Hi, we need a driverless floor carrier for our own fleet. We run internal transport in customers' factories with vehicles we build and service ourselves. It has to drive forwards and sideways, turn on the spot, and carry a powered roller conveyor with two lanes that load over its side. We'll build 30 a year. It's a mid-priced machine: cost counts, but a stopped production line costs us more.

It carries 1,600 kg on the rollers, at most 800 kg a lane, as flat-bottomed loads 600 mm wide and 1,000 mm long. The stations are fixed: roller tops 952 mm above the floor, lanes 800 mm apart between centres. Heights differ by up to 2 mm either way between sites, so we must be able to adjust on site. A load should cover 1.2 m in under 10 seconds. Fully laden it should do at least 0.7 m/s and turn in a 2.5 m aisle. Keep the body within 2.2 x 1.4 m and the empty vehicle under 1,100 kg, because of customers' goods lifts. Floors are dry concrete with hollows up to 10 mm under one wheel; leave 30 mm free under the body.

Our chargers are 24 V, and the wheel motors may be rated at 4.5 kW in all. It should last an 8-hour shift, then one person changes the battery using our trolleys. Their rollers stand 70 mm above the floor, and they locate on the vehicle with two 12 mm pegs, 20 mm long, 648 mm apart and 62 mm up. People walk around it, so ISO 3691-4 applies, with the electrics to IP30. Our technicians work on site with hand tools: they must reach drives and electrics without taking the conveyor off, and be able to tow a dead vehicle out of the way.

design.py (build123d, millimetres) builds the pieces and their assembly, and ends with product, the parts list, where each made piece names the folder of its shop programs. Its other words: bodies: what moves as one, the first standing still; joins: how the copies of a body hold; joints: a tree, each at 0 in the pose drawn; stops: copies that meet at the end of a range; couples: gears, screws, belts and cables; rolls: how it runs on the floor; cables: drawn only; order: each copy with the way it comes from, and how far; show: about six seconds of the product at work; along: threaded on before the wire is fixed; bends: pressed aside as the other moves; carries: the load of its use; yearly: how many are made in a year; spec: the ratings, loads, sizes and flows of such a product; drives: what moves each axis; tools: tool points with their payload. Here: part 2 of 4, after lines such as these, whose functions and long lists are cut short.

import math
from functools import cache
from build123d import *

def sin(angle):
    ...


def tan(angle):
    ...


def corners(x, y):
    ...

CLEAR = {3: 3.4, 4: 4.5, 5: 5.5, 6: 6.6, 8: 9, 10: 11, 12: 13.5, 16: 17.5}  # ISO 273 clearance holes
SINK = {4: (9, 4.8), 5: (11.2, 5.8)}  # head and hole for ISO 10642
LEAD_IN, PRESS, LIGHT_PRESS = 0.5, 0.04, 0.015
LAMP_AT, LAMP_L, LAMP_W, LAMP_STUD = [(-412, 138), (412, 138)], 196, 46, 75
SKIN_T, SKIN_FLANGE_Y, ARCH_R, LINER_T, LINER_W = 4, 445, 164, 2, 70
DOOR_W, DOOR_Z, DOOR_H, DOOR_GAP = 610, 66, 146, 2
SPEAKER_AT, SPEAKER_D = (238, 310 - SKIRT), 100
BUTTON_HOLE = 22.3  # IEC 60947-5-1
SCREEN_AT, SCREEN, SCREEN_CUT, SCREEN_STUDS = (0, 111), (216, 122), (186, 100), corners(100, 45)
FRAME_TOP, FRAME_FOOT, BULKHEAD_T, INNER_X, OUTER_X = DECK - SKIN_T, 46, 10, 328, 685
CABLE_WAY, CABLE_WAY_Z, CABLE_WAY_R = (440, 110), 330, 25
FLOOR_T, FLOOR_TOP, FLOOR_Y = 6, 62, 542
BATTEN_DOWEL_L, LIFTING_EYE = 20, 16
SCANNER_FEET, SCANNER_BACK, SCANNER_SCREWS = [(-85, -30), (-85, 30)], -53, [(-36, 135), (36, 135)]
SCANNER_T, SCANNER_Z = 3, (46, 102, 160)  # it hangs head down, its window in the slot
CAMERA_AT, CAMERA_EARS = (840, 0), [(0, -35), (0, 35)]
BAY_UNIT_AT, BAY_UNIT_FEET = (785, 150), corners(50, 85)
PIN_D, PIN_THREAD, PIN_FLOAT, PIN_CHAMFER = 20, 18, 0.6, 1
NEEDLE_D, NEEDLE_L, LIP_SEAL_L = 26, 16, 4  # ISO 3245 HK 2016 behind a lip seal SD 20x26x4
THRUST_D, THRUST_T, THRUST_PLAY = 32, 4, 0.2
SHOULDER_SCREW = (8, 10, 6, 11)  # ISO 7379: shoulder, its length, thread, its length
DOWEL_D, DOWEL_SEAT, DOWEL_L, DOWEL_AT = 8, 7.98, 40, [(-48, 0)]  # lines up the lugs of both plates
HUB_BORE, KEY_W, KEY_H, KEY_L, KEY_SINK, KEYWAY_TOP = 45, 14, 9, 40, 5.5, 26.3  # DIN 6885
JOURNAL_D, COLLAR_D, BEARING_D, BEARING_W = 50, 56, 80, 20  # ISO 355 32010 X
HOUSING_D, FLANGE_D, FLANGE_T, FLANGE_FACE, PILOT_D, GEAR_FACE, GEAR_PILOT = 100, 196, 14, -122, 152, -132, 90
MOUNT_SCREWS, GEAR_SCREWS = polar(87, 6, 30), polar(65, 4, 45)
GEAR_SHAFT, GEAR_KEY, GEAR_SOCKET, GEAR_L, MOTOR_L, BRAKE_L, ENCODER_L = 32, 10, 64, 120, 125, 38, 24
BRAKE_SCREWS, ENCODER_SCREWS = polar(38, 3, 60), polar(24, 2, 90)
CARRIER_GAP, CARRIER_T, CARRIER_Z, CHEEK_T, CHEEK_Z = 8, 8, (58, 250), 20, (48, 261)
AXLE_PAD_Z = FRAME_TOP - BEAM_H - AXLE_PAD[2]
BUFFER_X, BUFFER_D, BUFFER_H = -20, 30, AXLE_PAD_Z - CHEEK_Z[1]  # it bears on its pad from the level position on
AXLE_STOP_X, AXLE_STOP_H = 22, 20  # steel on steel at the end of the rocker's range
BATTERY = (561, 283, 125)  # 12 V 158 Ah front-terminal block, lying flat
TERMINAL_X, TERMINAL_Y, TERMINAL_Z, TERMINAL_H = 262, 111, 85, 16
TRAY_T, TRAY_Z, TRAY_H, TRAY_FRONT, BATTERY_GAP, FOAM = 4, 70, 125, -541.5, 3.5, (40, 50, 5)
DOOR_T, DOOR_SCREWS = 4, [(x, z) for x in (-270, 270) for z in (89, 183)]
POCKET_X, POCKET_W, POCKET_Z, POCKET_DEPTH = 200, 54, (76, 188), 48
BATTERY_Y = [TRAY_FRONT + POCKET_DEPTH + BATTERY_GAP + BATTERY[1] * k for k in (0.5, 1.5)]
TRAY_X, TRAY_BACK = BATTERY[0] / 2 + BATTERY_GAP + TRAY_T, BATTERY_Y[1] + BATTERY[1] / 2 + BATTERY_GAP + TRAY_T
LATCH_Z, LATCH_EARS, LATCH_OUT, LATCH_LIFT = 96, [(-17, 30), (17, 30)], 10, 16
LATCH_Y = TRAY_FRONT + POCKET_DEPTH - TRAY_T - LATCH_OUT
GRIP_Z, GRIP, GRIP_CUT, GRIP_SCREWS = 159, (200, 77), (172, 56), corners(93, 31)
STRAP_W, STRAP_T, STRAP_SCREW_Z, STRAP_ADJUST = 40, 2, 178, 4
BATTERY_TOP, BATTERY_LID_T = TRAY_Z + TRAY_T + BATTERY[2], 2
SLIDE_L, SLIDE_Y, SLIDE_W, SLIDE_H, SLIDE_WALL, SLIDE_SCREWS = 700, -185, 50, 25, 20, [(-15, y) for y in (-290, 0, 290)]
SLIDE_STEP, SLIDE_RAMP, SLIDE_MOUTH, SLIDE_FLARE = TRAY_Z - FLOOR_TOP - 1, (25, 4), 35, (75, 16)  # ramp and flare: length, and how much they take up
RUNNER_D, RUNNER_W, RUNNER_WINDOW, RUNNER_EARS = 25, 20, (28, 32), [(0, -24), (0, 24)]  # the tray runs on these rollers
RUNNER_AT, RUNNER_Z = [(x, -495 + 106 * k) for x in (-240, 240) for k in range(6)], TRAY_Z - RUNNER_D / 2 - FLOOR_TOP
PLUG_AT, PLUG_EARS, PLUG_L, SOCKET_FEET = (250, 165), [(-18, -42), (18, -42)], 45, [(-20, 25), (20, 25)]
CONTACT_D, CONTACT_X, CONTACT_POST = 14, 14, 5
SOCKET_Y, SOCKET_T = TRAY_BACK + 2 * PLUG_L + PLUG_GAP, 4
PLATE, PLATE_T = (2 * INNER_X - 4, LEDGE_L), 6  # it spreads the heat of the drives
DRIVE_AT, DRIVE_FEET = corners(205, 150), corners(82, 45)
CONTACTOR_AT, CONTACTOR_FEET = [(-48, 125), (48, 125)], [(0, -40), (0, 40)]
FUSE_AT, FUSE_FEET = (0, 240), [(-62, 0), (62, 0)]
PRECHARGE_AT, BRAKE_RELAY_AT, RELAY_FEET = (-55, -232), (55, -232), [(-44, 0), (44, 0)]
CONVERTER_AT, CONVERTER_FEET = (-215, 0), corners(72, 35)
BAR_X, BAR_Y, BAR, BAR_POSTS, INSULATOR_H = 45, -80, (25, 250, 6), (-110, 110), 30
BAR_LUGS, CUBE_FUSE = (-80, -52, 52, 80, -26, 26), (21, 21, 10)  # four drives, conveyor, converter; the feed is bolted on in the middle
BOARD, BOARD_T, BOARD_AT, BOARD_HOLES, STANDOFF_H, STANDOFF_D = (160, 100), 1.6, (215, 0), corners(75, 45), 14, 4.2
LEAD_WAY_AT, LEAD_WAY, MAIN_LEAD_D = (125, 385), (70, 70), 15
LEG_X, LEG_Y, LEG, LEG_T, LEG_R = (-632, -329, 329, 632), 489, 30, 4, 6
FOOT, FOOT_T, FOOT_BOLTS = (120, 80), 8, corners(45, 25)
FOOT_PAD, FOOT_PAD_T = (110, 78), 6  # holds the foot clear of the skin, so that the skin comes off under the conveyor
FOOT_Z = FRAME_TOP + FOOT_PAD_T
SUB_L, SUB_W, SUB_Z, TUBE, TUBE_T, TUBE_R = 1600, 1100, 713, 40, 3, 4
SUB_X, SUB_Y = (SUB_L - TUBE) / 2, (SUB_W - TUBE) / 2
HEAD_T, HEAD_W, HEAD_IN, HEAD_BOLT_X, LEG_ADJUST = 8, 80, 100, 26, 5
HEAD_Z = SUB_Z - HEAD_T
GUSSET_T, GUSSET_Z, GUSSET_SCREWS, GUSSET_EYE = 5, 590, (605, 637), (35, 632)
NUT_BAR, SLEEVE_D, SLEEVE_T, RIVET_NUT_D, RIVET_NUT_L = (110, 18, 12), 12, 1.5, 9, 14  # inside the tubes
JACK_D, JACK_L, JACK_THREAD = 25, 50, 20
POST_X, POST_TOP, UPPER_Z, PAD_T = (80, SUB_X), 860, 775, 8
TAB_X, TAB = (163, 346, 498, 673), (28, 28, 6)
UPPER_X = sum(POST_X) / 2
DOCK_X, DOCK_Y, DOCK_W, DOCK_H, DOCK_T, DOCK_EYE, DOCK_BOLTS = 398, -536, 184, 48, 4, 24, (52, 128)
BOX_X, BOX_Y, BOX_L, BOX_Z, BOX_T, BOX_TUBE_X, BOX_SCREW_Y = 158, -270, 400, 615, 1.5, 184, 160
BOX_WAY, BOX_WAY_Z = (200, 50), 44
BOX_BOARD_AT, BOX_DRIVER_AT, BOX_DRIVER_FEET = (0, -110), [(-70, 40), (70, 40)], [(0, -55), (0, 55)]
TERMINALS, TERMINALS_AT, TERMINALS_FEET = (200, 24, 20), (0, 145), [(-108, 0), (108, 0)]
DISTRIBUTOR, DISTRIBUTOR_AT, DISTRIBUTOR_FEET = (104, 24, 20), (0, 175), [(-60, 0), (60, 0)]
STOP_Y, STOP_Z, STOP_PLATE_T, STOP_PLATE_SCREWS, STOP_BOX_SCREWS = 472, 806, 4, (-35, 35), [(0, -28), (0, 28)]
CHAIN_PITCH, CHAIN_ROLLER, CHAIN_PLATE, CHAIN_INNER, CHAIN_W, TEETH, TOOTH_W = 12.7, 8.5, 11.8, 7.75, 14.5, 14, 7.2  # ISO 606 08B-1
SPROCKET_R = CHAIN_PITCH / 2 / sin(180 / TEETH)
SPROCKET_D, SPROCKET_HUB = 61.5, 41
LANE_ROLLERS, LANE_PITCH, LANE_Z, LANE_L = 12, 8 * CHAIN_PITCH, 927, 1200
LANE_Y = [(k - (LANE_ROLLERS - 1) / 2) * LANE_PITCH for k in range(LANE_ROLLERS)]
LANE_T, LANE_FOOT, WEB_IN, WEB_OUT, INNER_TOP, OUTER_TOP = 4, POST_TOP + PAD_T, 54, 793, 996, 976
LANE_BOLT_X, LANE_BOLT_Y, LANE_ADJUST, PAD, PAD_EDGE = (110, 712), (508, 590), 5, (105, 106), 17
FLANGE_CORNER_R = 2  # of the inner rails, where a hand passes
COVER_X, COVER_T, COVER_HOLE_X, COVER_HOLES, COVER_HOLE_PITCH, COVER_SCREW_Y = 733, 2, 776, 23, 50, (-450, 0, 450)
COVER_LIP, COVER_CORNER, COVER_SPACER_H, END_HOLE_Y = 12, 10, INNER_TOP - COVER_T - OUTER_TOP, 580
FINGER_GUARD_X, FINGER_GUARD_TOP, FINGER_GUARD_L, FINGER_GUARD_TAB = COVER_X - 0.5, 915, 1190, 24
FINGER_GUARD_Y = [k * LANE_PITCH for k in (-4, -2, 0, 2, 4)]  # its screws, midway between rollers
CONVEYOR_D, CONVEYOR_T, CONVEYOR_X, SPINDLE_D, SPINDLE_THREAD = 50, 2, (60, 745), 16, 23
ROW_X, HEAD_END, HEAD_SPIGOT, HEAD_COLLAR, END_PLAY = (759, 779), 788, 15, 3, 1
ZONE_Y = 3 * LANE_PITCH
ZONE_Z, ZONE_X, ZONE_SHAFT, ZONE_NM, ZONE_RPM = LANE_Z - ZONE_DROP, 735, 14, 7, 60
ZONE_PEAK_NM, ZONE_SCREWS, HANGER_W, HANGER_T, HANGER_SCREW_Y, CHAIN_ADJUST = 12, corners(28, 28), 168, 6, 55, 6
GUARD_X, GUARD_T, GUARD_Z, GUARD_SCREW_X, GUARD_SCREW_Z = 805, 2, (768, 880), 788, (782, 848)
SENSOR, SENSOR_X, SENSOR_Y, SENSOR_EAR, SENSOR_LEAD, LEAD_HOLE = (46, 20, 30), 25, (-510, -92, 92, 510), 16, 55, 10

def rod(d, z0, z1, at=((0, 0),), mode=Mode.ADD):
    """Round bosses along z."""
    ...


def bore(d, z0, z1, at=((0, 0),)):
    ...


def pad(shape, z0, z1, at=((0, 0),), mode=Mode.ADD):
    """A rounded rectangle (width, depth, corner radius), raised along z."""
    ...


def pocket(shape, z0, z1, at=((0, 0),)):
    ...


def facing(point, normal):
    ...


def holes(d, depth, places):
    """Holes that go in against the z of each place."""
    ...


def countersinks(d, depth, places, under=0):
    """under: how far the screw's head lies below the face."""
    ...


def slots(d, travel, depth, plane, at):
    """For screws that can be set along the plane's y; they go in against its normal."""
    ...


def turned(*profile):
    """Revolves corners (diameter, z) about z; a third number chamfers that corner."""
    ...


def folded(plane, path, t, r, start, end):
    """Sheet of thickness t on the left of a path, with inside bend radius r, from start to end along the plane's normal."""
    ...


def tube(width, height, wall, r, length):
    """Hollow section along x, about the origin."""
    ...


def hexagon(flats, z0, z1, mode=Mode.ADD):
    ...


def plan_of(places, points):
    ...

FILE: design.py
# ---------------------------------------------------------------- battery cassette

@cache
def make_cassette_tray():
    x, top, bend = TRAY_X, TRAY_Z + TRAY_H, 2 * TRAY_T
    with BuildPart() as tray:
        folded(Plane.XZ, [(-x, top), (-x, TRAY_Z), (x, TRAY_Z), (x, top)], TRAY_T, TRAY_T, bend - TRAY_BACK, -TRAY_FRONT - bend)
        folded(Plane.YZ, [(0, TRAY_Z), (TRAY_BACK, TRAY_Z), (TRAY_BACK, top)], TRAY_T, TRAY_T, bend - x, x - bend)
        folded(Plane.XY, [(-x, -400), (-x, TRAY_FRONT), (30 - x, TRAY_FRONT)], TRAY_T, TRAY_T, TRAY_Z + bend + 2, top)
        folded(Plane.XY, [(x - 30, TRAY_FRONT), (x, TRAY_FRONT), (x, -400)], TRAY_T, TRAY_T, TRAY_Z + bend + 2, top)
        pocket((60, 20), PLUG_AT[1] - 15, top, [(PLUG_AT[0], TRAY_BACK)])
        bore(12, TRAY_Z, TRAY_Z + TRAY_T, [(-POCKET_X, LATCH_Y), (POCKET_X, LATCH_Y)])
        holes(4, TRAY_T, [facing((u, TRAY_FRONT, z), (0, -1, 0)) for u, z in DOOR_SCREWS])
        holes(4, TRAY_T, [facing((s * x, y, STRAP_SCREW_Z), (s, 0, 0)) for s in (-1, 1) for y in BATTERY_Y])
        holes(4, TRAY_T, [facing((PLUG_AT[0] + u, TRAY_BACK, PLUG_AT[1] + v), (0, 1, 0)) for u, v in PLUG_EARS])
    return tray.part


@cache
def make_cassette_door():
    """Drawn lying: y is the height above the floor. Its lower edge is flush with the tray's underside."""
    top = DOOR_Z + DOOR_H - DOOR_GAP
    with BuildPart() as door:
        pad((DOOR_W - 2 * DOOR_GAP, top - TRAY_Z, 3), 0, DOOR_T, [(0, (top + TRAY_Z) / 2)])
        pocket((POCKET_W, POCKET_Z[1] - POCKET_Z[0], 2), 0, DOOR_T, [(s * POCKET_X, sum(POCKET_Z) / 2) for s in (-1, 1)])
        pocket((GRIP_CUT[0] + 1, GRIP_CUT[1] + 1, 3), 0, DOOR_T, [(0, GRIP_Z)])
        bore(4, 0, DOOR_T, [(u, GRIP_Z + v) for u, v in GRIP_SCREWS])
        countersinks(4, DOOR_T, [(u, z, DOOR_T) for u, z in DOOR_SCREWS])
    return door.part


@cache
def make_latch_pocket():
    x = POCKET_W / 2 + TRAY_T
    with BuildPart() as box:
        folded(Plane.XY, [(x, 0), (x, POCKET_DEPTH), (-x, POCKET_DEPTH), (-x, 0)], TRAY_T, TRAY_T, POCKET_Z[0], POCKET_Z[1] + 4)
        holes(4, TRAY_T, [facing((u, POCKET_DEPTH, LATCH_Z + v), (0, 1, 0)) for u, v in LATCH_EARS])
    return box.part


@cache
def make_battery_strap():
    x, top = TRAY_X + STRAP_T, BATTERY_TOP + BATTERY_LID_T + STRAP_T
    with BuildPart() as strap:
        folded(Plane.XZ, [(x, STRAP_SCREW_Z - 12), (x, top), (-x, top), (-x, STRAP_SCREW_Z - 12)], STRAP_T, STRAP_T, -STRAP_W / 2, STRAP_W / 2)
        slots(CLEAR[4], STRAP_ADJUST, 2 * x, Plane.YZ.offset(x), [(0, STRAP_SCREW_Z)])
    return strap.part


@cache
def make_battery_lid():
    """Covers the posts and the fuse link; the straps stand in its notches"""
    with BuildPart() as lid:
        pad((2 * (TRAY_X + STRAP_T), TRAY_BACK - TRAY_FRONT - 1, 3), 0, BATTERY_LID_T, [(0, (TRAY_BACK + TRAY_FRONT) / 2)])
        pocket((4 * STRAP_T, STRAP_W + 1), 0, BATTERY_LID_T, [(s * (TRAY_X + STRAP_T), y) for s in (-1, 1) for y in BATTERY_Y])
    return lid.part


@cache
def make_slide_rail():
    """Its wall at x = 0 guides the tray. Flare and ramp lead the tray onto the rollers; both ends have them, so one rail serves both sides."""
    end, edge, (flare_l, flare), (ramp_l, ramp) = SLIDE_L / 2, SLIDE_WALL - SLIDE_W, SLIDE_FLARE, SLIDE_RAMP
    half = [(edge, end), (flare, end), (flare, end - SLIDE_MOUTH), (0, end - SLIDE_MOUTH - flare_l)]
    with BuildPart() as rail:
        pad((SLIDE_W, SLIDE_L), 0, SLIDE_H, [(SLIDE_WALL - SLIDE_W / 2, 0)])
        with BuildSketch(Plane.XY.offset(SLIDE_STEP)) as way:
            Polygon(*[(x, -y) for x, y in half], *half[::-1], align=None)
            fillet(way.vertices().filter_by(lambda v: v.X > 0 and abs(v.Y) < end), 12)
        extrude(amount=SLIDE_H, mode=Mode.SUBTRACT)
        with BuildSketch(Plane.YZ.offset(edge)):
            Polygon((end, SLIDE_STEP - ramp), (end, SLIDE_STEP), (end - ramp_l, SLIDE_STEP), align=None)
            mirror(about=Plane.YZ)
        extrude(amount=flare - edge, dir=(1, 0, 0), mode=Mode.SUBTRACT)
        countersinks(5, SLIDE_STEP, [(x, y, SLIDE_STEP) for x, y in SLIDE_SCREWS], under=1)
    return rail.part


@cache
def make_socket_bracket():
    with BuildPart() as bracket:
        folded(Plane.YZ, [(0, PLUG_AT[1] - FLOOR_TOP - 25), (0, 0), (45, 0)], SOCKET_T, SOCKET_T, -35, 35)
        bore(CLEAR[6], 0, SOCKET_T, SOCKET_FEET)
        holes(4, SOCKET_T, [facing((u, 0, PLUG_AT[1] - FLOOR_TOP + v), (0, -1, 0)) for u, v in PLUG_EARS])
    return bracket.part


# ---------------------------------------------------------------- legs and subframe

LEG_Z = (FOOT_Z + FOOT_T, HEAD_Z - LEG_ADJUST)


@cache
def make_foot_pad():
    """About the middle of its foot."""
    with BuildPart() as spacer:
        pad((*FOOT_PAD, 2), 0, FOOT_PAD_T, [(0, LEG_Y - SKIN_FLANGE_Y - FOOT_PAD[1] / 2)])
        bore(CLEAR[8], 0, FOOT_PAD_T, FOOT_BOLTS)
    return spacer.part


@cache
def make_foot():
    with BuildPart() as foot:
        pad((*FOOT, 2), 0, FOOT_T)
        bore(CLEAR[8], 0, FOOT_T, FOOT_BOLTS)
    return foot.part


@cache
def make_leg():
    with BuildPart() as leg:
        tube(LEG, LEG, LEG_T, LEG_R, LEG_Z[1] - LEG_Z[0])
        bore(CLEAR[10], LEG / 2 - LEG_T, LEG / 2, [(z - sum(LEG_Z) / 2, 0) for z in GUSSET_SCREWS])
    return leg.part


@cache
def make_nut_bar():
    """Lies behind the leg's wall, and is tacked at its mouth; x runs from there"""
    length, width, t = NUT_BAR
    with BuildPart() as bar:
        pad((length, width), -t, 0, [(-length / 2, 0)])
        bore(10, -t, 0, [(z - LEG_Z[1], 0) for z in GUSSET_SCREWS])
    return bar.part


@cache
def make_gusset():
    """Drawn lying: x toward the middle of the deck, y the height. Its slots let the leg be levelled."""
    with BuildPart() as gusset:
        with BuildSketch():
            Polygon((-LEG / 2, GUSSET_Z), (20, GUSSET_Z), (HEAD_IN - 5, HEAD_Z - 25), (HEAD_IN - 5, HEAD_Z), (-LEG / 2, HEAD_Z), align=None)
            with Locations(GUSSET_EYE):
                Circle(10, mode=Mode.SUBTRACT)
        extrude(amount=GUSSET_T)
        slots(CLEAR[10], LEG_ADJUST, GUSSET_T, Plane.XY.offset(GUSSET_T), [(0, z) for z in GUSSET_SCREWS])
    return gusset.part


@cache
def make_leg_head():
    out = SUB_W / 2 - LEG_Y
    with BuildPart() as head:
        pad((HEAD_W, HEAD_IN + out, 3), 0, HEAD_T, [(0, (HEAD_IN - out) / 2)])
        bore(CLEAR[8], 0, HEAD_T, [(s * HEAD_BOLT_X, LEG_Y - SUB_Y) for s in (-1, 1)])
    return head.part


@cache
def make_jack_boss():
    with BuildPart() as boss:
        turned((10, 0), (JACK_D, 0, LEAD_IN), (JACK_D, JACK_L, LEAD_IN), (CLEAR[10], JACK_L), (CLEAR[10], JACK_THREAD), (10, JACK_THREAD))
    return boss.part


def sub_tube(length, mitred=False):
    tube(TUBE, TUBE, TUBE_T, TUBE_R, length)
    for s in (-1, 1) if mitred else ():
        split(bisect_by=Plane((s * (length - TUBE) / 2, 0, 0), z_dir=(s, 1, 0)), keep=Keep.BOTTOM)


SLEEVE_HOLE = SLEEVE_D + 0.2


@cache
def make_bolt_sleeve():
    """Welded into both walls of a tube and dressed flush, so that a bolt clamps solid steel"""
    with BuildPart() as bush:
        rod(SLEEVE_D, -TUBE, 0)
        bore(SLEEVE_D - 2 * SLEEVE_T, -TUBE, 0)
    return bush.part


@cache
def make_long_tube():
    with BuildPart() as member:
        sub_tube(SUB_L, mitred=True)
        bore(SLEEVE_HOLE, -TUBE / 2, TUBE / 2, [(x + s * HEAD_BOLT_X, 0) for x in LEG_X for s in (-1, 1)])
    return member.part


@cache
def make_end_tube():
    with BuildPart() as member:
        sub_tube(SUB_W, mitred=True)
    return member.part


@cache
def make_cross_tube():
    with BuildPart() as member:
        sub_tube(SUB_W - 2 * TUBE)
    return member.part


@cache
def make_box_tube():
    with BuildPart() as member:
        sub_tube(SUB_W - 2 * TUBE)
        bore(RIVET_NUT_D, -TUBE / 2, TUBE_T - TUBE / 2, [(BOX_Y + s * BOX_SCREW_Y, 0) for s in (-1, 1)])
    return member.part


POST_Z = (SUB_Z + TUBE + POST_TOP) / 2


@cache
def make_post():
    with BuildPart() as post:
        sub_tube(POST_TOP - SUB_Z - TUBE)
    return post.part


@cache
def make_stop_post():
    with BuildPart() as post:
        sub_tube(POST_TOP - SUB_Z - TUBE)
        bore(RIVET_NUT_D, TUBE / 2 - TUBE_T, TUBE / 2, [(STOP_Z + v - POST_Z, 0) for v in STOP_PLATE_SCREWS])
    return post.part


@cache
def make_upper_tube():
    with BuildPart() as member:
        sub_tube(POST_X[1] - POST_X[0] - TUBE)
        holes(SLEEVE_HOLE, TUBE, [facing((DOCK_X + u - UPPER_X, -TUBE / 2, 0), (0, -1, 0)) for u in DOCK_BOLTS])
    return member.part


@cache
def make_rail_pad():
    """About the middle of its two bolts."""
    with BuildPart() as plate:
        pad((*PAD, 3), 0, PAD_T, [(PAD[0] / 2 - PAD_EDGE, 0)])
        bore(8, 0, PAD_T, [(0, y - sum(LANE_BOLT_Y) / 2) for y in LANE_BOLT_Y])
    return plate.part


@cache
def make_guard_tab():
    with BuildPart() as tab:
        pad((*TAB[:2], 3), 0, TAB[2])
        bore(6, 0, TAB[2], [(0, -6)])
    return tab.part


DOCK_FOOT = TUBE - SUB_W / 2 - DOCK_Y
DOCK_SENSOR_Y, SENSOR_SEAT = 18, 26.7


@cache
def make_dock_bracket():
    """Stands on the upper tube and hooks behind it; the docking sensor looks through its eye."""
    wide, back = DOCK_BOLTS[1] + 12, DOCK_FOOT + DOCK_T
    with BuildPart() as bracket:
        folded(Plane.YZ, [(0, DOCK_H), (0, 0), (DOCK_FOOT - 5, 0)], DOCK_T, DOCK_T, -DOCK_W / 2, DOCK_W / 2)
        folded(Plane.YZ, [(back, -34), (back, DOCK_T), (2 * DOCK_T + 2, DOCK_T)], DOCK_T, DOCK_T, -wide, wide)
        holes(15, DOCK_T, [facing((0, 0, DOCK_EYE), (0, -1, 0))])
        holes(CLEAR[6], DOCK_T, [facing((s * u, back, -TUBE / 2), (0, 1, 0)) for u in DOCK_BOLTS for s in (-1, 1)])
        bore(3, 0, DOCK_T, [(s * SENSOR_EAR, DOCK_SENSOR_Y) for s in (-1, 1)])
    return bracket.part


@cache
def make_stop_plate():
    with BuildPart() as plate:
        pad((112, 96, 3), 0, STOP_PLATE_T, [(20, 0)])
        bore(CLEAR[6], 0, STOP_PLATE_T, [(SUB_Y - STOP_Y, v) for v in STOP_PLATE_SCREWS])
        bore(4, 0, STOP_PLATE_T, STOP_BOX_SCREWS)
    return plate.part


BOX_H = SUB_Z - BOX_T - BOX_Z


def box_screws():
    """Where the drivers and the terminal blocks are screwed into clinch nuts."""
    return plan_of([Pos(*at) for at in BOX_DRIVER_AT], BOX_DRIVER_FEET) + plan_of([Pos(*TERMINALS_AT)], TERMINALS_FEET) + plan_of([Pos(*DISTRIBUTOR_AT)], DISTRIBUTOR_FEET)


@cache
def make_control_box():
    x, y, ear, bend = BOX_X, BOX_L / 2, BOX_TUBE_X + 14, 2 * BOX_T
    with BuildPart() as box:
        folded(Plane.XZ, [(-ear, BOX_H - BOX_T), (-x, BOX_H - BOX_T), (-x, 0), (x, 0), (x, BOX_H - BOX_T), (ear, BOX_H - BOX_T)], BOX_T, BOX_T, bend - y, y - bend)
        folded(Plane.YZ, [(-y, BOX_H), (-y, 0), (y, 0), (y, BOX_H)], BOX_T, BOX_T, bend - x, x - bend)
        bore(CLEAR[6], BOX_H - BOX_T, BOX_H, corners(BOX_TUBE_X, BOX_SCREW_Y))
        bore(STANDOFF_D, 0, BOX_T, plan_of([Pos(*BOX_BOARD_AT)], BOARD_HOLES) + box_screws())
        with BuildSketch(Plane.XZ.offset(-y)):
            with Locations((0, BOX_WAY_Z)):
                RectangleRounded(*BOX_WAY, 15)
        extrude(amount=BOX_T, mode=Mode.SUBTRACT)
    return box.part


@cache
def make_box_lid():
    with BuildPart() as lid:
        pad((2 * BOX_TUBE_X + 28, BOX_L, 3), 0, BOX_T)
        bore(CLEAR[6], 0, BOX_T, corners(BOX_TUBE_X, BOX_SCREW_Y))
    return lid.part


# ---------------------------------------------------------------- lanes

def both_ways(values):
    return [s * v for v in values for s in (-1, 1)]


@cache
def make_outer_rail():
    web = WEB_OUT + LANE_T
    with BuildPart() as rail:
        folded(Plane.XZ, [(LANE_BOLT_X[1] - PAD_EDGE, LANE_FOOT), (web, LANE_FOOT), (web, OUTER_TOP), (COVER_HOLE_X - 14, OUTER_TOP)], LANE_T, LANE_T, -LANE_L / 2, LANE_L / 2)
        holes(CLEAR[8], LANE_T, [facing((web, y, LANE_Z), (1, 0, 0)) for y in LANE_Y])
        flange = (LANE_FOOT, LANE_FOOT + LANE_T)
        bore(CLEAR[8], *flange, [(LANE_BOLT_X[1], y) for y in both_ways(LANE_BOLT_Y)])
        bore(CLEAR[6], *flange, [(LANE_BOLT_X[1], y) for y in both_ways((ZONE_Y - HANGER_SCREW_Y, ZONE_Y + HANGER_SCREW_Y))])
        pocket((26, 150, 5), *flange, [(ROW_X[0], y) for y in both_ways([ZONE_Y])])
        bore(4, *flange, [(LANE_BOLT_X[1], y) for y in FINGER_GUARD_Y])
        bore(4, OUTER_TOP - LANE_T, OUTER_TOP, [(COVER_HOLE_X, y) for y in COVER_SCREW_Y])
    return rail.part


def sensor_lead_y(y):
    return y - math.copysign(SENSOR_LEAD, y)


@cache
def make_inner_rail():
    web = WEB_IN - LANE_T
    with BuildPart() as rail:
        folded(Plane.XZ, [(0.5, INNER_TOP - LANE_T), (web, INNER_TOP - LANE_T), (web, LANE_FOOT), (LANE_BOLT_X[0] + PAD_EDGE, LANE_FOOT)], LANE_T, LANE_T, -LANE_L / 2, LANE_L / 2)
        fillet(rail.edges().filter_by(Axis.Z).filter_by(lambda e: e.length < 2 * LANE_T), FLANGE_CORNER_R)
        holes(CLEAR[8], LANE_T, [facing((WEB_IN, y, LANE_Z), (1, 0, 0)) for y in LANE_Y])
        slots(CLEAR[8], LANE_ADJUST, LANE_T, Plane((LANE_BOLT_X[0], 0, LANE_FOOT + LANE_T), (0, 1, 0), (0, 0, 1)), [(y, 0) for y in both_ways(LANE_BOLT_Y)])
        bore(CLEAR[5], INNER_TOP - LANE_T, INNER_TOP, [(SENSOR_X, y) for y in both_ways([END_HOLE_Y])])
        bore(3, INNER_TOP - LANE_T, INNER_TOP, [(SENSOR_X + u, y) for y in SENSOR_Y for u in (-SENSOR_EAR, SENSOR_EAR)])
        bore(LEAD_HOLE, INNER_TOP - LANE_T, INNER_TOP, [(SENSOR_X, sensor_lead_y(y)) for y in SENSOR_Y])
    return rail.part


@cache
def make_chain_cover():
    top, out, foot, end, bend = INNER_TOP, WEB_OUT + LANE_T, LANE_FOOT + LANE_T + 2, LANE_L / 2 + COVER_T + 1, 2 * COVER_T
    with BuildPart() as cover:
        folded(Plane.XZ, [(out, top - COVER_LIP), (out, top), (COVER_X, top), (COVER_X, foot)], COVER_T, COVER_T, bend - end, end - bend)
        folded(Plane.XY, [(out, end), (COVER_X, end), (COVER_X, -end), (out, -end)], COVER_T, COVER_T, foot, top - bend)
        chamfer(cover.edges().filter_by(Axis.Y).filter_by(lambda e: e.length < bend and e.center().X > out - 1), COVER_CORNER)
        with BuildSketch(Plane.YZ.offset(COVER_X)):
            with Locations(*[(y, LANE_Z - 50) for y in LANE_Y]):
                SlotCenterToCenter(100, CONVEYOR_D + 6, rotation=90)
        extrude(amount=COVER_T, mode=Mode.SUBTRACT)
        bore(CLEAR[5], top - COVER_T, top, [(COVER_HOLE_X, (k - COVER_HOLES // 2) * COVER_HOLE_PITCH) for k in range(COVER_HOLES)])
    return cover.part


@cache
def make_finger_guard():
    """Closes the chain cover's openings under the rollers; the sprockets pass over it as the rollers come in."""
    x, foot = FINGER_GUARD_X, LANE_FOOT + LANE_T
    with BuildPart() as guard:
        folded(Plane.XZ, [(LANE_BOLT_X[1] - 10, foot), (x, foot), (x, FINGER_GUARD_TOP)], COVER_T, COVER_T, -FINGER_GUARD_L / 2, FINGER_GUARD_L / 2)
        holes(SPROCKET_D + 2.5, COVER_T, [facing((x, y, LANE_Z), (1, 0, 0)) for y in LANE_Y])
        # between its tabs the foot keeps clear of the other screws on the rail
        pocket((20, 2 * LANE_PITCH - FINGER_GUARD_TAB, 2), foot, foot + COVER_T, [(LANE_BOLT_X[1] - 2, k * LANE_PITCH) for k in (-5, -3, -1, 1, 3, 5)])
        bore(CLEAR[4], foot, foot + COVER_T, [(LANE_BOLT_X[1], y) for y in FINGER_GUARD_Y])
    return guard.part


def guard_screws(y):
    return [facing((GUARD_SCREW_X, s * y, z), (0, s, 0)) for s in (-1, 1) for z in GUARD_SCREW_Z]


@cache
def make_motor_hanger():
    """The gearmotor slides down in its slots until the chain is taut."""
    y, out, bend = HANGER_W / 2, GUARD_X - 3 * GUARD_T, 2 * HANGER_T
    face = Plane.YZ.offset(ZONE_X + HANGER_T)
    with BuildPart() as hanger:
        folded(Plane.XY, [(out, y), (ZONE_X, y), (ZONE_X, -y), (out, -y)], HANGER_T, HANGER_T, GUARD_Z[0] + 2 * GUARD_T, LANE_FOOT - bend)
        pad((out - ZONE_X - bend - 2, HANGER_T), LANE_FOOT - bend, LANE_FOOT - 2, [((out + ZONE_X + bend + 2) / 2, s * (y - HANGER_T / 2)) for s in (-1, 1)])
        folded(Plane.XZ, [(ZONE_X + HANGER_T, ZONE_Z), (ZONE_X + HANGER_T, LANE_FOOT), (LANE_BOLT_X[1] - 14, LANE_FOOT)], HANGER_T, HANGER_T, bend + 2 - y, y - bend - 2)
        slots(30.5, CHAIN_ADJUST, HANGER_T, face, [(0, ZONE_Z)])
        slots(CLEAR[6], CHAIN_ADJUST, HANGER_T, face, [(u, ZONE_Z + v) for u, v in ZONE_SCREWS])
        bore(6, LANE_FOOT - HANGER_T, LANE_FOOT, [(LANE_BOLT_X[1], s * HANGER_SCREW_Y) for s in (-1, 1)])
        holes(5, HANGER_T, guard_screws(y))
    return hanger.part


@cache
def make_chain_guard():
    """Its floor keeps fingers out of the sprocket"""
    y, back, (floor, top) = HANGER_W / 2 + GUARD_T, GUARD_SCREW_X - 10, GUARD_Z
    with BuildPart() as guard:
        folded(Plane.XY, [(back, -y), (GUARD_X, -y), (GUARD_X, y), (back, y)], GUARD_T, GUARD_T, floor + 2 * GUARD_T, LANE_FOOT - 4)
        folded(Plane.XZ, [(ZONE_X, floor), (GUARD_X, floor), (GUARD_X, top)], GUARD_T, GUARD_T, 3 * GUARD_T - y, y - 3 * GUARD_T)
        holes(CLEAR[5], GUARD_T, guard_screws(y))
    return guard.part

# ---------------------------------------------------------------- bought parts

CAP_HEAD = {3: (5.5, 2.5), 4: (7, 3), 5: (8.5, 4), 6: (10, 5), 8: (13, 6), 10: (16, 8)}  # diameter, key
HEX_HEAD = {4: (7, 2.8, 3.2), 5: (8, 3.5, 4.7), 6: (10, 4, 5.2), 8: (13, 5.3, 6.8), 10: (16, 6.4, 8.4), 12: (18, 7.5, 10.8), 16: (24, 10, 14.8)}  # flats, bolt, nut
NYLOC_H = {4: 5, 5: 6.2, 8: 9.2}
BUTTON_HEAD = {4: (7.6, 2.2, 2.5), 5: (9.5, 2.75, 3), 6: (10.5, 3.3, 4), 8: (14, 4.4, 5)}  # diameter, height, key


def flanged_hexagon(d):
    turned((0, 0), (2.2 * d, 0), (2.2 * d, 0.15 * d), (HEX_HEAD[d][0], 0.3 * d), (0, 0.3 * d))
    hexagon(HEX_HEAD[d][0], 0, d)


@cache
def make_screw(standard, d, length):
    with BuildPart() as screw:
        rod(d, -length, 0)
        if standard == "ISO4762":
            rod(CAP_HEAD[d][0], 0, d)
            hexagon(CAP_HEAD[d][1], 0.45 * d, d, Mode.SUBTRACT)
        elif standard == "ISO4017":
            hexagon(HEX_HEAD[d][0], 0, HEX_HEAD[d][1])
        elif standard == "DIN6921":
            flanged_hexagon(d)
        elif standard == "ISO7380":
            across, height, key = BUTTON_HEAD[d]
            turned((0, 0), (across, 0), (across, 0.15 * height), (0.88 * across, 0.45 * height), (1.3 * key, height), (0, height))
            hexagon(key, 0.35 * height, height, Mode.SUBTRACT)
        elif standard == "ISO10642":
            turned((0, 0), (SINK[d][0], 0), (0, -SINK[d][0] / 2))
            hexagon(0.6 * d, -0.45 * d, 0, Mode.SUBTRACT)
        else:
            hexagon(d / 2, -0.6 * d, 0, Mode.SUBTRACT)
    return screw.part


@cache
def make_nut(standard, d):
    flats, _, height = HEX_HEAD[d]
    with BuildPart() as nut:
        if standard == "DIN6923":
            flanged_hexagon(d)
        else:
            hexagon(flats, 0, height)
        if standard == "ISO10511":
            rod(0.9 * flats, height, NYLOC_H[d])
        bore(d, 0, 2 * d)
    return nut.part


@cache
def make_bonded_nut():
    with BuildPart() as nut:
        rod(20, 0, 1.2)
        hexagon(HEX_HEAD[5][0], 0, 6)
        bore(5, 0, 6)
    return nut.part


@cache
def make_clinch_nut():
    with BuildPart() as nut:
        turned((3, -0.9), (STANDOFF_D, -0.9), (STANDOFF_D, 0), (6.3, 0), (6.3, 1.5), (3, 1.5))
    return nut.part


@cache
def make_rivet_nut():
    """Without its small head and the collar that setting raises behind the wall"""
    with BuildPart() as nut:
        turned((7, 0), (RIVET_NUT_D, 0), (RIVET_NUT_D, -RIVET_NUT_L, LEAD_IN), (6, -RIVET_NUT_L), (6, -RIVET_NUT_L / 2), (7, -RIVET_NUT_L / 2))
    return nut.part


def dowel_pin(length):
    with BuildPart() as dowel:
        turned((0, 0), (DOWEL_D, 0, 0.8), (DOWEL_D, length, 0.8), (0, length))
    return dowel.part


@cache
def make_hub_dowel():
    return dowel_pin(DOWEL_L)


@cache
def make_batten_dowel():
    return dowel_pin(BATTEN_DOWEL_L)


@cache
def make_shoulder_screw():
    """About the face of its shoulder."""
    shoulder, length, d, threaded = SHOULDER_SCREW
    with BuildPart() as screw:
        rod(d, -threaded, 0)
        rod(shoulder, 0, length)
        rod(13, length, length + 5.5)
        hexagon(4, length + 2.2, length + 5.5, Mode.SUBTRACT)
    return screw.part


@cache
def make_cover_spacer():
    with BuildPart() as spacer:
        hexagon(8, 0, COVER_SPACER_H)
        rod(4, -6, 0)
        bore(4, COVER_SPACER_H - 8, COVER_SPACER_H)
    return spacer.part


@cache
def make_foam_pad():
    with BuildPart() as foam:
        pad(FOAM[:2], 0, FOAM[2])
    return foam.part


def sleeve(outside, inside, z0, z1):
    with BuildPart() as ring:
        rod(outside, z0, z1)
        bore(inside, z0, z1)
    return ring.part


def housing(size, feet, hole=CLEAR[5], base=4, studs=(), ribs=0):
    """An electrical unit on a base plate with fixing holes, with terminals and cooling ribs on top."""
    with BuildPart() as unit:
        pad((max(size[0], 2 * max(x for x, _ in feet) + 14), max(size[1], 2 * max(y for _, y in feet) + 14), 3), 0, base)
        pad((*size[:2], 4), base, size[2])
        bore(hole, 0, base, feet)
        if studs:
            rod(13, size[2], size[2] + 8, studs)
        if ribs:
            pocket((size[0] - 20, 3), size[2] - 4, size[2], [(0, size[1] / 2 - 8 - 6 * k) for k in range(ribs)])
    return unit.part


@cache
def make_standoff():
    return sleeve(STANDOFF_D, 3, 0, STANDOFF_H)


@cache
def make_needle_bearing():
    """Ring and needles as one"""
    with BuildPart() as bearing:
        turned((PIN_D + 0.04, 0), (NEEDLE_D, 0), (NEEDLE_D, -NEEDLE_L, LEAD_IN), (PIN_D + 0.04, -NEEDLE_L))
    return bearing.part


@cache
def make_roller_seal():
    """Its two lips bear on the pin and keep the grease in the needles; they are drawn just clear"""
    with BuildPart() as seal:
        turned((PIN_D + 0.06, 0), (NEEDLE_D, 0), (NEEDLE_D, -LIP_SEAL_L, LEAD_IN), (PIN_D + 0.06, -LIP_SEAL_L))
    return seal.part


@cache
def make_thrust_bearing():
    """Runs dry on the core's end; its steel back bridges the pin's cradle."""
    with BuildPart() as washer:
        turned((PIN_D - LIGHT_PRESS, 0), (THRUST_D, 0), (THRUST_D, THRUST_T, 1), (PIN_D - LIGHT_PRESS, THRUST_T))
    return washer.part


@cache
def make_bearing_cone():
    """Cone with its rollers; the cup is drawn to the bearing's full width"""
    with BuildPart() as cone:
        turned((JOURNAL_D, 0, LEAD_IN), (64, 0), (70, BEARING_W), (JOURNAL_D, BEARING_W, 1))
    return cone.part


@cache
def make_bearing_cup():
    with BuildPart() as cup:
        turned((64.1, 0), (BEARING_D, 0, LEAD_IN), (BEARING_D, BEARING_W), (70.1, BEARING_W))
    return cup.part


@cache
def make_shaft_seal():
    """Its sprung lip bears on the axle's collar, and is drawn just clear"""
    with BuildPart() as seal:
        turned((COLLAR_D + 0.06, 8), (BEARING_D, 8), (BEARING_D, 0), (BEARING_D - 4, 0), (BEARING_D - 4, 5), (COLLAR_D + 5, 5), (COLLAR_D + 5, 1), (COLLAR_D + 0.06, 1))
    return seal.part


@cache
def make_lock_nut():
    with BuildPart() as nut:
        turned((JOURNAL_D, 0), (61, 0), (70, -3), (70, -14), (JOURNAL_D, -14))
        with PolarLocations(35, 4):
            Box(5, 6, 20, mode=Mode.SUBTRACT)
    return nut.part


@cache
def make_wheel_key():
    with BuildPart() as key:
        with BuildSketch(Plane.YZ.offset(HUB_BORE / 2 - KEY_SINK)):
            SlotOverall(KEY_L, KEY_W, rotation=90)
        extrude(amount=KEY_H)
    return key.part


def square_flange(z0, z1):
    pad((110, 110, 12), z0, z1)


@cache
def make_gearbox():
    with BuildPart() as case:
        rod(108, -GEAR_L, 0)
        square_flange(-18, 0)
        square_flange(-GEAR_L, 20 - GEAR_L)
        rod(GEAR_PILOT - 0.04, 0, 4)
        bore(40.1, -12, 4)
        bore(80, -GEAR_L + 30, -12)
        bore(45.1, -GEAR_L, -GEAR_L + 30)
        bore(95, -GEAR_L, -GEAR_L + 4)
        bore(8, -18, 0, GEAR_SCREWS)
        bore(8, -GEAR_L, 20 - GEAR_L, GEAR_SCREWS)
    return case.part


@cache
def make_gearbox_output():
    with BuildPart() as carrier:
        rod(79.9, -55, -12.1)
        rod(40, -12.1, 5)
        rod(GEAR_SHAFT - 0.02, 5, 63)
        pad((8, GEAR_KEY - 0.02), 9, 59, [(GEAR_SHAFT / 2 - 1, 0)])
    return carrier.part


@cache
def make_gearbox_input():
    with BuildPart() as sun:
        rod(79.9, -GEAR_L + 30.1, -55.5)
        rod(45, -GEAR_L + 6, -GEAR_L + 30.1)
        bore(19, -GEAR_L, -GEAR_L + 42)
        pocket((12.3, 6), -GEAR_L, -GEAR_L + 42, [(6.15, 0)])
    return sun.part


MOTOR_PLUG = (68, -55)

@cache
def make_servo_stator():
    with BuildPart() as case:
        rod(104, -MOTOR_L, 0)
        square_flange(-12, 0)
        rod(94.96, 0, 3)
        pad((22, 44, 3), MOTOR_PLUG[1] - 22, MOTOR_PLUG[1] + 22, [(MOTOR_PLUG[0] - 11, 0)])
        bore(61, -MOTOR_L + 18, -18)
        bore(20.1, -MOTOR_L, 3)
        bore(CLEAR[8], -12, 0, GEAR_SCREWS)
        bore(5, -MOTOR_L, -MOTOR_L + 14, BRAKE_SCREWS)
    return case.part


@cache
def make_servo_rotor():
    with BuildPart() as rotor:
        rod(60, -MOTOR_L + 18.1, -18.1)
        rod(20, -MOTOR_L, 3)
        rod(18.98, 3, 40)
        pad((6, 5.98), 10, 38, [(9, 0)])
        rod(13.98, -MOTOR_L - 20, -MOTOR_L)
        pad((5, 4.98), -MOTOR_L - 18, -MOTOR_L - 2, [(6.5, 0)])
        rod(8, -MOTOR_L - BRAKE_L - 18, -MOTOR_L - 20)
    return rotor.part


@cache
def make_brake_magnet():
    with BuildPart() as magnet:
        rod(90, -BRAKE_L, 0)
        bore(64, -16, -4)
        bore(28.1, -BRAKE_L, 0)
        bore(CLEAR[5], -BRAKE_L, 0, BRAKE_SCREWS)
        bore(3, -BRAKE_L, -BRAKE_L + 10, ENCODER_SCREWS)
    return magnet.part


@cache
def make_brake_disc():
    with BuildPart() as disc:
        rod(62, -15.8, -4.2)
        rod(28, -20, -1)
        bore(14, -20, -1)
        pocket((9.3, 5), -20, -1, [(4.65, 0)])
    return disc.part


@cache
def make_encoder_body():
    with BuildPart() as body:
        rod(58, -ENCODER_L, 0)
        bore(36, -10, -4)
        bore(14.1, -20, 0)
        bore(CLEAR[3], -ENCODER_L, 0, ENCODER_SCREWS)
        bore(6, -ENCODER_L, -ENCODER_L + 4, ENCODER_SCREWS)
    return body.part


@cache
def make_encoder_disc():
    with BuildPart() as disc:
        rod(34, -8, -6)
        rod(14, -18, -1)
        bore(8, -18, -1)
    return disc.part


@cache
def make_rubber_buffer():
    with BuildPart() as buffer:
        turned((0, BUFFER_H), (BUFFER_D, BUFFER_H, 3), (BUFFER_D, 0), (8, 0), (8, -10), (0, -10))
    return buffer.part


@cache
def make_axle_stop():
    with BuildPart() as stop:
        hexagon(17, 0, AXLE_STOP_H - 4)
        turned((0, AXLE_STOP_H), (14, AXLE_STOP_H, 1), (14, 0), (8, 0), (8, -10), (0, -10))
    return stop.part


@cache
def make_axle_block():
    """With the shims under it that set it against its pad"""
    with BuildPart() as block:
        hexagon(17, 0, AXLE_PAD_Z - CHEEK_Z[1])
        rod(8, -10, 0)
    return block.part


def edge_trim(way, r, t):
    with BuildPart() as trim:
        pad((way[0] + 8, way[1] + 8, r + 4), -1.5, t + 1.5)
        pocket((way[0] + 20, way[1] + 20), 0, t)
        pad((*way, r), 0, t)
        pocket((way[0] - 3, way[1] - 3, r - 1.5), -1.5, t + 1.5)
    return trim.part


@cache
def make_bulkhead_grommet():
    return edge_trim(CABLE_WAY, CABLE_WAY_R, BULKHEAD_T)


def cable_seal(at, way, r, t, foam=0):
    """Foam that fills an opening, and is pierced for each lead that passes."""
    plane = Plane(at)
    with BuildPart() as seal:
        add(edge_trim(way, r, t))
        pad((*way, r), 0, max(t, foam))
        for lead in CABLES:
            route = [plane.to_local_coords(Vector(p)) for _, p, _ in lead["through"]]
            for a, b in zip(route, route[1:]):
                if (a.Z < t / 2) != (b.Z < t / 2):
                    with Locations(facing(a + (b - a) * (t / 2 - a.Z) / (b.Z - a.Z), b - a)):
                        Cylinder(lead["d"] / 2 + 0.2, 100, mode=Mode.SUBTRACT)
    return seal.part


@cache
def make_cable_seal(end):
    return cable_seal(PLACES[f"Cable seal {end}"][0], CABLE_WAY, CABLE_WAY_R, BULKHEAD_T)


@cache
def make_plate_grommet():
    return cable_seal(PLACES["Plate grommet"][0], LEAD_WAY, 15, PLATE_T)


@cache
def make_box_grommet():
    return cable_seal(PLACES["Box grommet"][0], BOX_WAY, 15, BOX_T, foam=8)


@cache
def make_rail_grommet():
    with BuildPart() as grommet:
        turned((6, 1.5), (14, 1.5), (14, 0), (LEAD_HOLE, 0), (LEAD_HOLE, -LANE_T), (LEAD_HOLE + 1.2, -LANE_T), (LEAD_HOLE - 1, -LANE_T - 2), (6, -LANE_T - 2))
    return grommet.part


BATTERY_POSTS = [(TERMINAL_X, s * TERMINAL_Y) for s in (-1, 1)]
LINK_BOLTS = [(0, s * (BATTERY[1] / 2 - TERMINAL_Y)) for s in (-1, 1)]


@cache
def make_battery():
    with BuildPart() as block:
        pad((*BATTERY[:2], 5), 0, BATTERY[2])
        chamfer(block.edges().group_by(Axis.Z)[0], 3)
        pocket((44, BATTERY[1]), TERMINAL_Z, BATTERY[2], [(TERMINAL_X, 0)])
        rod(18, TERMINAL_Z, TERMINAL_Z + TERMINAL_H, BATTERY_POSTS)
        bore(8, TERMINAL_Z + 2, TERMINAL_Z + TERMINAL_H, BATTERY_POSTS)
    return block.part


@cache
def make_battery_fuse():
    """It is the link between the two blocks."""
    with BuildPart() as fuse:
        pad((20, 81, 4), 0, 2)
        pad((22, 32, 2), -3.5, 5.5)
        bore(CLEAR[8], 0, 2, LINK_BOLTS)
    return fuse.part


def power_connector():
    with BuildPart() as connector:
        pad((56, 56, 4), 0, PLUG_L)
        pad((56, 50, 4), 0, 5, [(0, -26)])
        bore(CLEAR[4], 0, 5, PLUG_EARS)
    return connector.part


CONTACTS = [(-CONTACT_X, 0), (CONTACT_X, 0)]


@cache
def make_battery_plug():
    """On the vehicle, which is dead when the cassette is out."""
    with BuildPart() as plug:
        add(power_connector())
        rod(CONTACT_D - 0.1, PLUG_L, PLUG_L + 20, CONTACTS)
        bore(CONTACT_POST + 0.2, PLUG_L, PLUG_L + 20, CONTACTS)
    return plug.part


@cache
def make_battery_socket():
    """On the cassette: the live contacts lie deep in their bores, round an insulating post that keeps fingers and tools out."""
    with BuildPart() as socket:
        add(power_connector())
        bore(CONTACT_D, PLUG_L - 22, PLUG_L, CONTACTS)
        rod(CONTACT_POST, PLUG_L - 22, PLUG_L, CONTACTS)
    return socket.part


def across_runner(d, length, mode=Mode.ADD):
    with Locations((0, 0, RUNNER_Z)):
        Cylinder(d / 2, length, rotation=(0, 90, 0), mode=mode)


@cache
def make_runner_case():
    """Hangs in a window of the floor."""
    with BuildPart() as case:
        pad((30, 60, 4), 0, 2)
        pad((RUNNER_WINDOW[0] - 1, RUNNER_WINDOW[1] - 1, 2), -18, 0)
        pocket((RUNNER_W + 0.4, RUNNER_D + 2), -18, 2)
        bore(CLEAR[4], 0, 2, RUNNER_EARS)
        across_runner(8, RUNNER_W + 1)
    return case.part


@cache
def make_runner_wheel():
    with BuildPart() as wheel:
        across_runner(RUNNER_D, RUNNER_W)
        chamfer(wheel.edges().filter_by(GeomType.CIRCLE), 1)
        across_runner(8.06, RUNNER_W, Mode.SUBTRACT)
    return wheel.part


@cache
def make_latch_body():
    """About its bolt, with its back plate on the pocket's wall."""
    with BuildPart() as body:
        pad((44, 3), 0, 60, [(0, LATCH_OUT - 1.5)])
        pad((20, 2 * LATCH_OUT - 2, 3), 0, 60)
        bore(10.1, 0, 60)
        holes(CLEAR[4], 3, [facing((u, LATCH_OUT, v), (0, 1, 0)) for u, v in LATCH_EARS])
    return body.part


@cache
def make_latch_bolt():
    with BuildPart() as bolt:
        tip = FLOOR_TOP - FLOOR_T - LATCH_Z
        turned((0, tip), (10, tip, 1.5), (10, -LATCH_LIFT - 3), (14, -LATCH_LIFT - 3), (14, -LATCH_LIFT), (10, -LATCH_LIFT), (10, 60), (15, 60), (15, 66, 1), (0, 66))
        pad((10, 24, 4), 61, 66, [(0, -12)])
    return bolt.part


@cache
def make_door_grip():
    with BuildPart() as grip:
        pad((*GRIP, 4), 0, 2.5)
        pad((*GRIP_CUT, 4), -32, 0)
        pocket((GRIP_CUT[0] - 6, GRIP_CUT[1] - 6, 3), -29, 2.5)
        pad((GRIP_CUT[0] - 4, 18), -6, 1.5, [(0, GRIP_CUT[1] / 2 - 10)])
        bore(CLEAR[4], 0, 2.5, GRIP_SCREWS)
    return grip.part


DRIVE_TERMINALS = {"plus": (-55, -30), "minus": (-55, 0), "motor": (50, 0), "encoder": (50, -30), "speed": (20, -30), "bus in": (20, 0), "bus out": (-15, 0), "torque off": (-15, -30)}


@cache
def make_servo_drive():
    return housing((150, 110, 50), DRIVE_FEET, studs=DRIVE_TERMINALS.values(), ribs=6)


@cache
def make_contactor():
    return housing((56, 64, 52), CONTACTOR_FEET, studs=[(0, -18), (0, 18)])


@cache
def make_main_fuse():
    return housing((108, 36, 36), FUSE_FEET, studs=[(-40, 0), (0, 0), (40, 0)])


@cache
def make_cube_fuse():
    """The lead's lug lies on top, under the insulated head of its bolt"""
    with BuildPart() as fuse:
        pad((*CUBE_FUSE[:2], 2), 0, CUBE_FUSE[2])
        bore(CLEAR[6], 0, CUBE_FUSE[2])
    return fuse.part


PRECHARGE_TERMINALS = {"in": (-24, 0), "coil": (0, 0), "out": (24, 0)}
BRAKE_TERMINALS = {"supply": (-18, -10), "coil": (0, -10), "release": (18, -10)} | {k: (18 * k - 27, 10) for k in range(4)}


@cache
def make_precharge_unit():
    return housing((74, 44, 40), RELAY_FEET, studs=PRECHARGE_TERMINALS.values())


@cache
def make_brake_relay():
    return housing((74, 44, 40), RELAY_FEET, studs=BRAKE_TERMINALS.values())


@cache
def make_sensor_distributor():
    return housing(DISTRIBUTOR, DISTRIBUTOR_FEET, CLEAR[3], 3)


@cache
def make_terminal_block():
    return housing(TERMINALS, TERMINALS_FEET, CLEAR[3], 3, ribs=2)


@cache
def make_converter():
    return housing((130, 90, 42), CONVERTER_FEET, studs=[(-45, -20), (0, -20), (45, -20)], ribs=6)


@cache
def make_computer():
    return housing((120, 156, 60), BAY_UNIT_FEET, ribs=20)


@cache
def make_safety_controller():
    return housing((110, 156, 70), BAY_UNIT_FEET, ribs=3)


@cache
def make_motor_driver():
    return housing((90, 96, 28), BOX_DRIVER_FEET, CLEAR[3], 3, ribs=4)


@cache
def make_line_camera():
    with BuildPart() as camera:
        add(housing((54, 54, 62), CAMERA_EARS))
        bore(28, 0, 12)
    return camera.part


@cache
def make_insulator():
    with BuildPart() as post:
        hexagon(22, 0, INSULATOR_H)
        rod(6, -6, 0)
        bore(6, INSULATOR_H - 12, INSULATOR_H)
    return post.part


@cache
def make_scanner_body():
    with BuildPart() as body:
        rod(102, *SCANNER_Z[1:])
        pad((-SCANNER_BACK, 102, 5), *SCANNER_Z[1:], [(SCANNER_BACK / 2, 0)])
        holes(5, 12, [facing((SCANNER_BACK, y, z), (-1, 0, 0)) for y, z in SCANNER_SCREWS])
    return body.part


@cache
def make_scanner_head():
    with BuildPart() as head:
        turned((0, SCANNER_Z[1]), (80, SCANNER_Z[1]), (96, SCANNER_Z[0] + 12), (96, SCANNER_Z[0], 3), (0, SCANNER_Z[0]))
    return head.part


@cache
def make_speaker():
    with BuildPart() as speaker:
        turned((0, 0), (SPEAKER_D, 0, 0.5), (SPEAKER_D, -SKIN_T - 0.1), (SPEAKER_D + 20, -SKIN_T - 0.1), (SPEAKER_D + 20, -8), (90, -8), (56, -30), (56, -44), (0, -44))
    return speaker.part


@cache
def make_lamp_bezel():
    with BuildPart() as bezel:
        pad((LAMP_W, LAMP_L, 9), 0, 13)
        fillet(bezel.edges().group_by(Axis.Z)[-1], 3)
        pocket((LAMP_W - 14, LAMP_L - 14, 4), 8, 13)
        rod(5, -14, 0, [(0, -LAMP_STUD), (0, LAMP_STUD)])
    return bezel.part


@cache
def make_lamp_lens():
    with BuildPart() as lens:
        pad((LAMP_W - 14, LAMP_L - 14, 4), 8, 17)
        fillet(lens.edges().group_by(Axis.Z)[-1], 3)
        with Locations((0, 0, 17)):
            with GridLocations(0, 14.5, 1, 12):
                Cone(6, 3, 1.5, align=(Align.CENTER, Align.CENTER, Align.MIN))
    return lens.part


def panel_neck(d, height, edge=1):
    """A head on the panel, with an M22 neck through it."""
    turned((0, -16), (22, -16), (22, 0), (d, 0), (d, height, edge), (0, height))


@cache
def make_panel_nut():
    with BuildPart() as nut:
        hexagon(26, 0, 6)
        bore(22, 0, 6)
    return nut.part


@cache
def make_contact_block():
    with BuildPart() as block:
        rod(29, 0, 16)
        pad((26, 20, 2), 16, 42)
        bore(22, 0, 15)
    return block.part


@cache
def make_button_bezel():
    with BuildPart() as bezel:
        panel_neck(30, 9, 1.5)
        bore(23, 4, 9)
    return bezel.part


@cache
def make_button_cap():
    with BuildPart() as cap:
        turned((0, 4), (22.8, 4), (22.8, 10, 1), (0, 10))
    return cap.part


@cache
def make_key_switch():
    with BuildPart() as switch:
        panel_neck(30, 16, 3)
        pocket((2, 9), 6, 16)
    return switch.part


@cache
def make_stop_legend():
    return sleeve(47, BUTTON_HOLE, 0, 1)


@cache
def make_stop_collar():
    with BuildPart() as collar:
        panel_neck(30, 14, 4)
    return collar.part


@cache
def make_stop_mushroom():
    with BuildPart() as mushroom:
        turned((0, 14), (18, 14), (18, 22), (40, 24), (40, 36), (0, 36))
        fillet(mushroom.edges().group_by(Axis.Z)[-1], 5)
    return mushroom.part


@cache
def make_main_switch():
    with BuildPart() as plate:
        pad((76, 80, 8), 0, 6)
        rod(22, -16, 0)
        rod(66, 6, 12)
    return plate.part


@cache
def make_main_knob():
    with BuildPart() as knob:
        turned((0, 12), (78, 12), (76, 26, 3), (0, 26))
        pad((66, 16, 7), 26, 40)
    return knob.part


@cache
def make_switch_block():
    with BuildPart() as block:
        rod(30, 0, 16)
        pad((46, 46, 3), 16, 56)
        bore(22, 0, 15)
    return block.part


@cache
def make_beacon_base():
    with BuildPart() as base:
        panel_neck(80, 18)
    return base.part


@cache
def make_beacon_dome():
    with BuildPart() as dome:
        rod(78, 18, 48)
        fillet(dome.edges().group_by(Axis.Z)[-1], 18)
    return dome.part


def capped_socket(d, height):
    with BuildPart() as socket:
        panel_neck(d, height, 2)
        with Locations((0, 0, height)):
            with PolarLocations(d / 2, 12):
                Cylinder(1.2, height, mode=Mode.SUBTRACT)
    return socket.part


@cache
def make_usb_socket():
    return capped_socket(34, 24)


@cache
def make_ethernet_socket():
    return capped_socket(38, 22)


@cache
def make_deck_socket():
    return capped_socket(36, 40)


@cache
def make_power_socket():
    return capped_socket(34, 30)


GLASS = (184, 92)


@cache
def make_screen_frame():
    with BuildPart() as frame:
        pad((*SCREEN, 4), 0, 9)
        pad((*SCREEN_CUT, 3), -34, 0)
        pocket((*GLASS, 2), 4, 9)
        rod(4, -11, 0, SCREEN_STUDS)
        pad((28, 9, 2), 9, 13, [(s * 78, SCREEN[1] / 2 - 7) for s in (-1, 1)])  # hinges of its guard frame
    return frame.part


@cache
def make_screen_glass():
    with BuildPart() as glass:
        pad((*GLASS, 2), 4, 7)
    return glass.part


STOP_BOX, STOP_BASE, STOP_TOP, SCALLOP_R, SCALLOP_H, GLAND_L = (68, 80, 5), 22, 56, 38, 12, 18


@cache
def stop_enclosure():
    with BuildPart() as box:
        pad(STOP_BOX, 0, STOP_TOP)
        fillet(box.edges().group_by(Axis.Z)[-1], 2)
        pocket((60, 72, 3), 3, STOP_TOP - 3)
    return box.part


@cache
def stop_seam():
    """All that lies behind the seam, which rises in an arc on the three sides that take a gland."""
    z = STOP_BASE + SCALLOP_H - SCALLOP_R
    with BuildPart() as back:
        pad((100, 100), 0, STOP_BASE)
        with Locations((0, 0, z)):
            Cylinder(SCALLOP_R, 100, rotation=(90, 0, 0))
        with Locations((-STOP_BOX[0] / 2, 0, z)):
            Cylinder(SCALLOP_R, 10, rotation=(0, 90, 0))
    return back.part


@cache
def make_stop_base():
    with BuildPart() as base:
        add(stop_enclosure())
        add(stop_seam(), mode=Mode.INTERSECT)
        bore(CLEAR[4], 0, 3, STOP_BOX_SCREWS)
        holes(5.2, 4, [gland_seat()])
    return base.part


def gland_seat():
    return facing((-STOP_BOX[0] / 2, 0, STOP_BASE / 2), (-1, 0, 0))


@cache
def make_stop_gland():
    with BuildPart() as gland:
        hexagon(15, 0, 4)
        rod(12, 4, 7)
        hexagon(15, 7, 13)
        turned((0, 13), (14, 13), (14, GLAND_L, 3), (0, GLAND_L))
        bore(5.2, 0, GLAND_L)
    return gland.part


@cache
def make_stop_cover():
    with BuildPart() as cover:
        add(stop_enclosure())
        add(stop_seam(), mode=Mode.SUBTRACT)
        bore(BUTTON_HOLE, STOP_BASE, STOP_TOP)
        bore(6, STOP_TOP - 1.5, STOP_TOP, corners(27, 33))
    return cover.part


@cache
def make_sensor():
    with BuildPart() as sensor:
        pad((*SENSOR[:2], 3), 0, SENSOR[2])
        chamfer(sensor.edges().group_by(Axis.Z)[-1], 1.5)
        bore(CLEAR[3], 0, SENSOR[2], [(-SENSOR_EAR, 0), (SENSOR_EAR, 0)])
        holes(13, 1, [facing((SENSOR[0] / 2, 0, 19), (1, 0, 0))])
    return sensor.part


@cache
def make_docking_sensor():
    with BuildPart() as sensor:
        pad((*SENSOR[:2], 3), 0, SENSOR[2])
        bore(CLEAR[3], 0, SENSOR[2], [(-SENSOR_EAR, 0), (SENSOR_EAR, 0)])
        bore(6, SENSOR_SEAT, SENSOR[2], [(-SENSOR_EAR, 0), (SENSOR_EAR, 0)])
        holes(13, 1, [facing((0, -SENSOR[1] / 2, DOCK_EYE - DOCK_T), (0, -1, 0))])
    return sensor.part


@cache
def make_roller_tube(wall=CONVEYOR_T):
    with BuildPart() as shell:
        rod(CONVEYOR_D, *CONVEYOR_X)
        bore(CONVEYOR_D - 2 * wall, *CONVEYOR_X)
    return shell.part


@cache
def make_roller_spindle():
    """With the inner rings of both bearings"""
    with BuildPart() as spindle:
        rod(SPINDLE_D, WEB_IN, WEB_OUT)
        rod(27, WEB_IN + END_PLAY, CONVEYOR_X[0] - 2.2)
        rod(22, HEAD_END + 0.2, WEB_OUT - END_PLAY)
        bore(8, WEB_IN, WEB_IN + SPINDLE_THREAD)
        bore(8, WEB_OUT - SPINDLE_THREAD, WEB_OUT)
    return spindle.part


GAP_FLARE, GAP_R = 28, 4.4


def tooth_gaps(z0, z1):
    """Seats for the chain's rollers, with straight flanks"""
    root = SPROCKET_R - GAP_R / sin(GAP_FLARE)
    with BuildSketch() as gap:
        Polygon((root, 0), (root + 14, -14 * tan(GAP_FLARE)), (root + 14, 14 * tan(GAP_FLARE)), align=None)
        fillet(gap.vertices().sort_by(Axis.X)[0], GAP_R)
    with BuildSketch(Plane.XY.offset(z0)) as gaps:
        with PolarLocations(0, TEETH):
            add(gap.sketch)
    extrude(gaps.sketch, amount=z1 - z0, mode=Mode.SUBTRACT)


def tooth_row(z):
    return [(SPROCKET_HUB, z - TOOTH_W / 2), (SPROCKET_D, z - TOOTH_W / 2), (SPROCKET_D, z + TOOTH_W / 2), (SPROCKET_HUB, z + TOOTH_W / 2)]
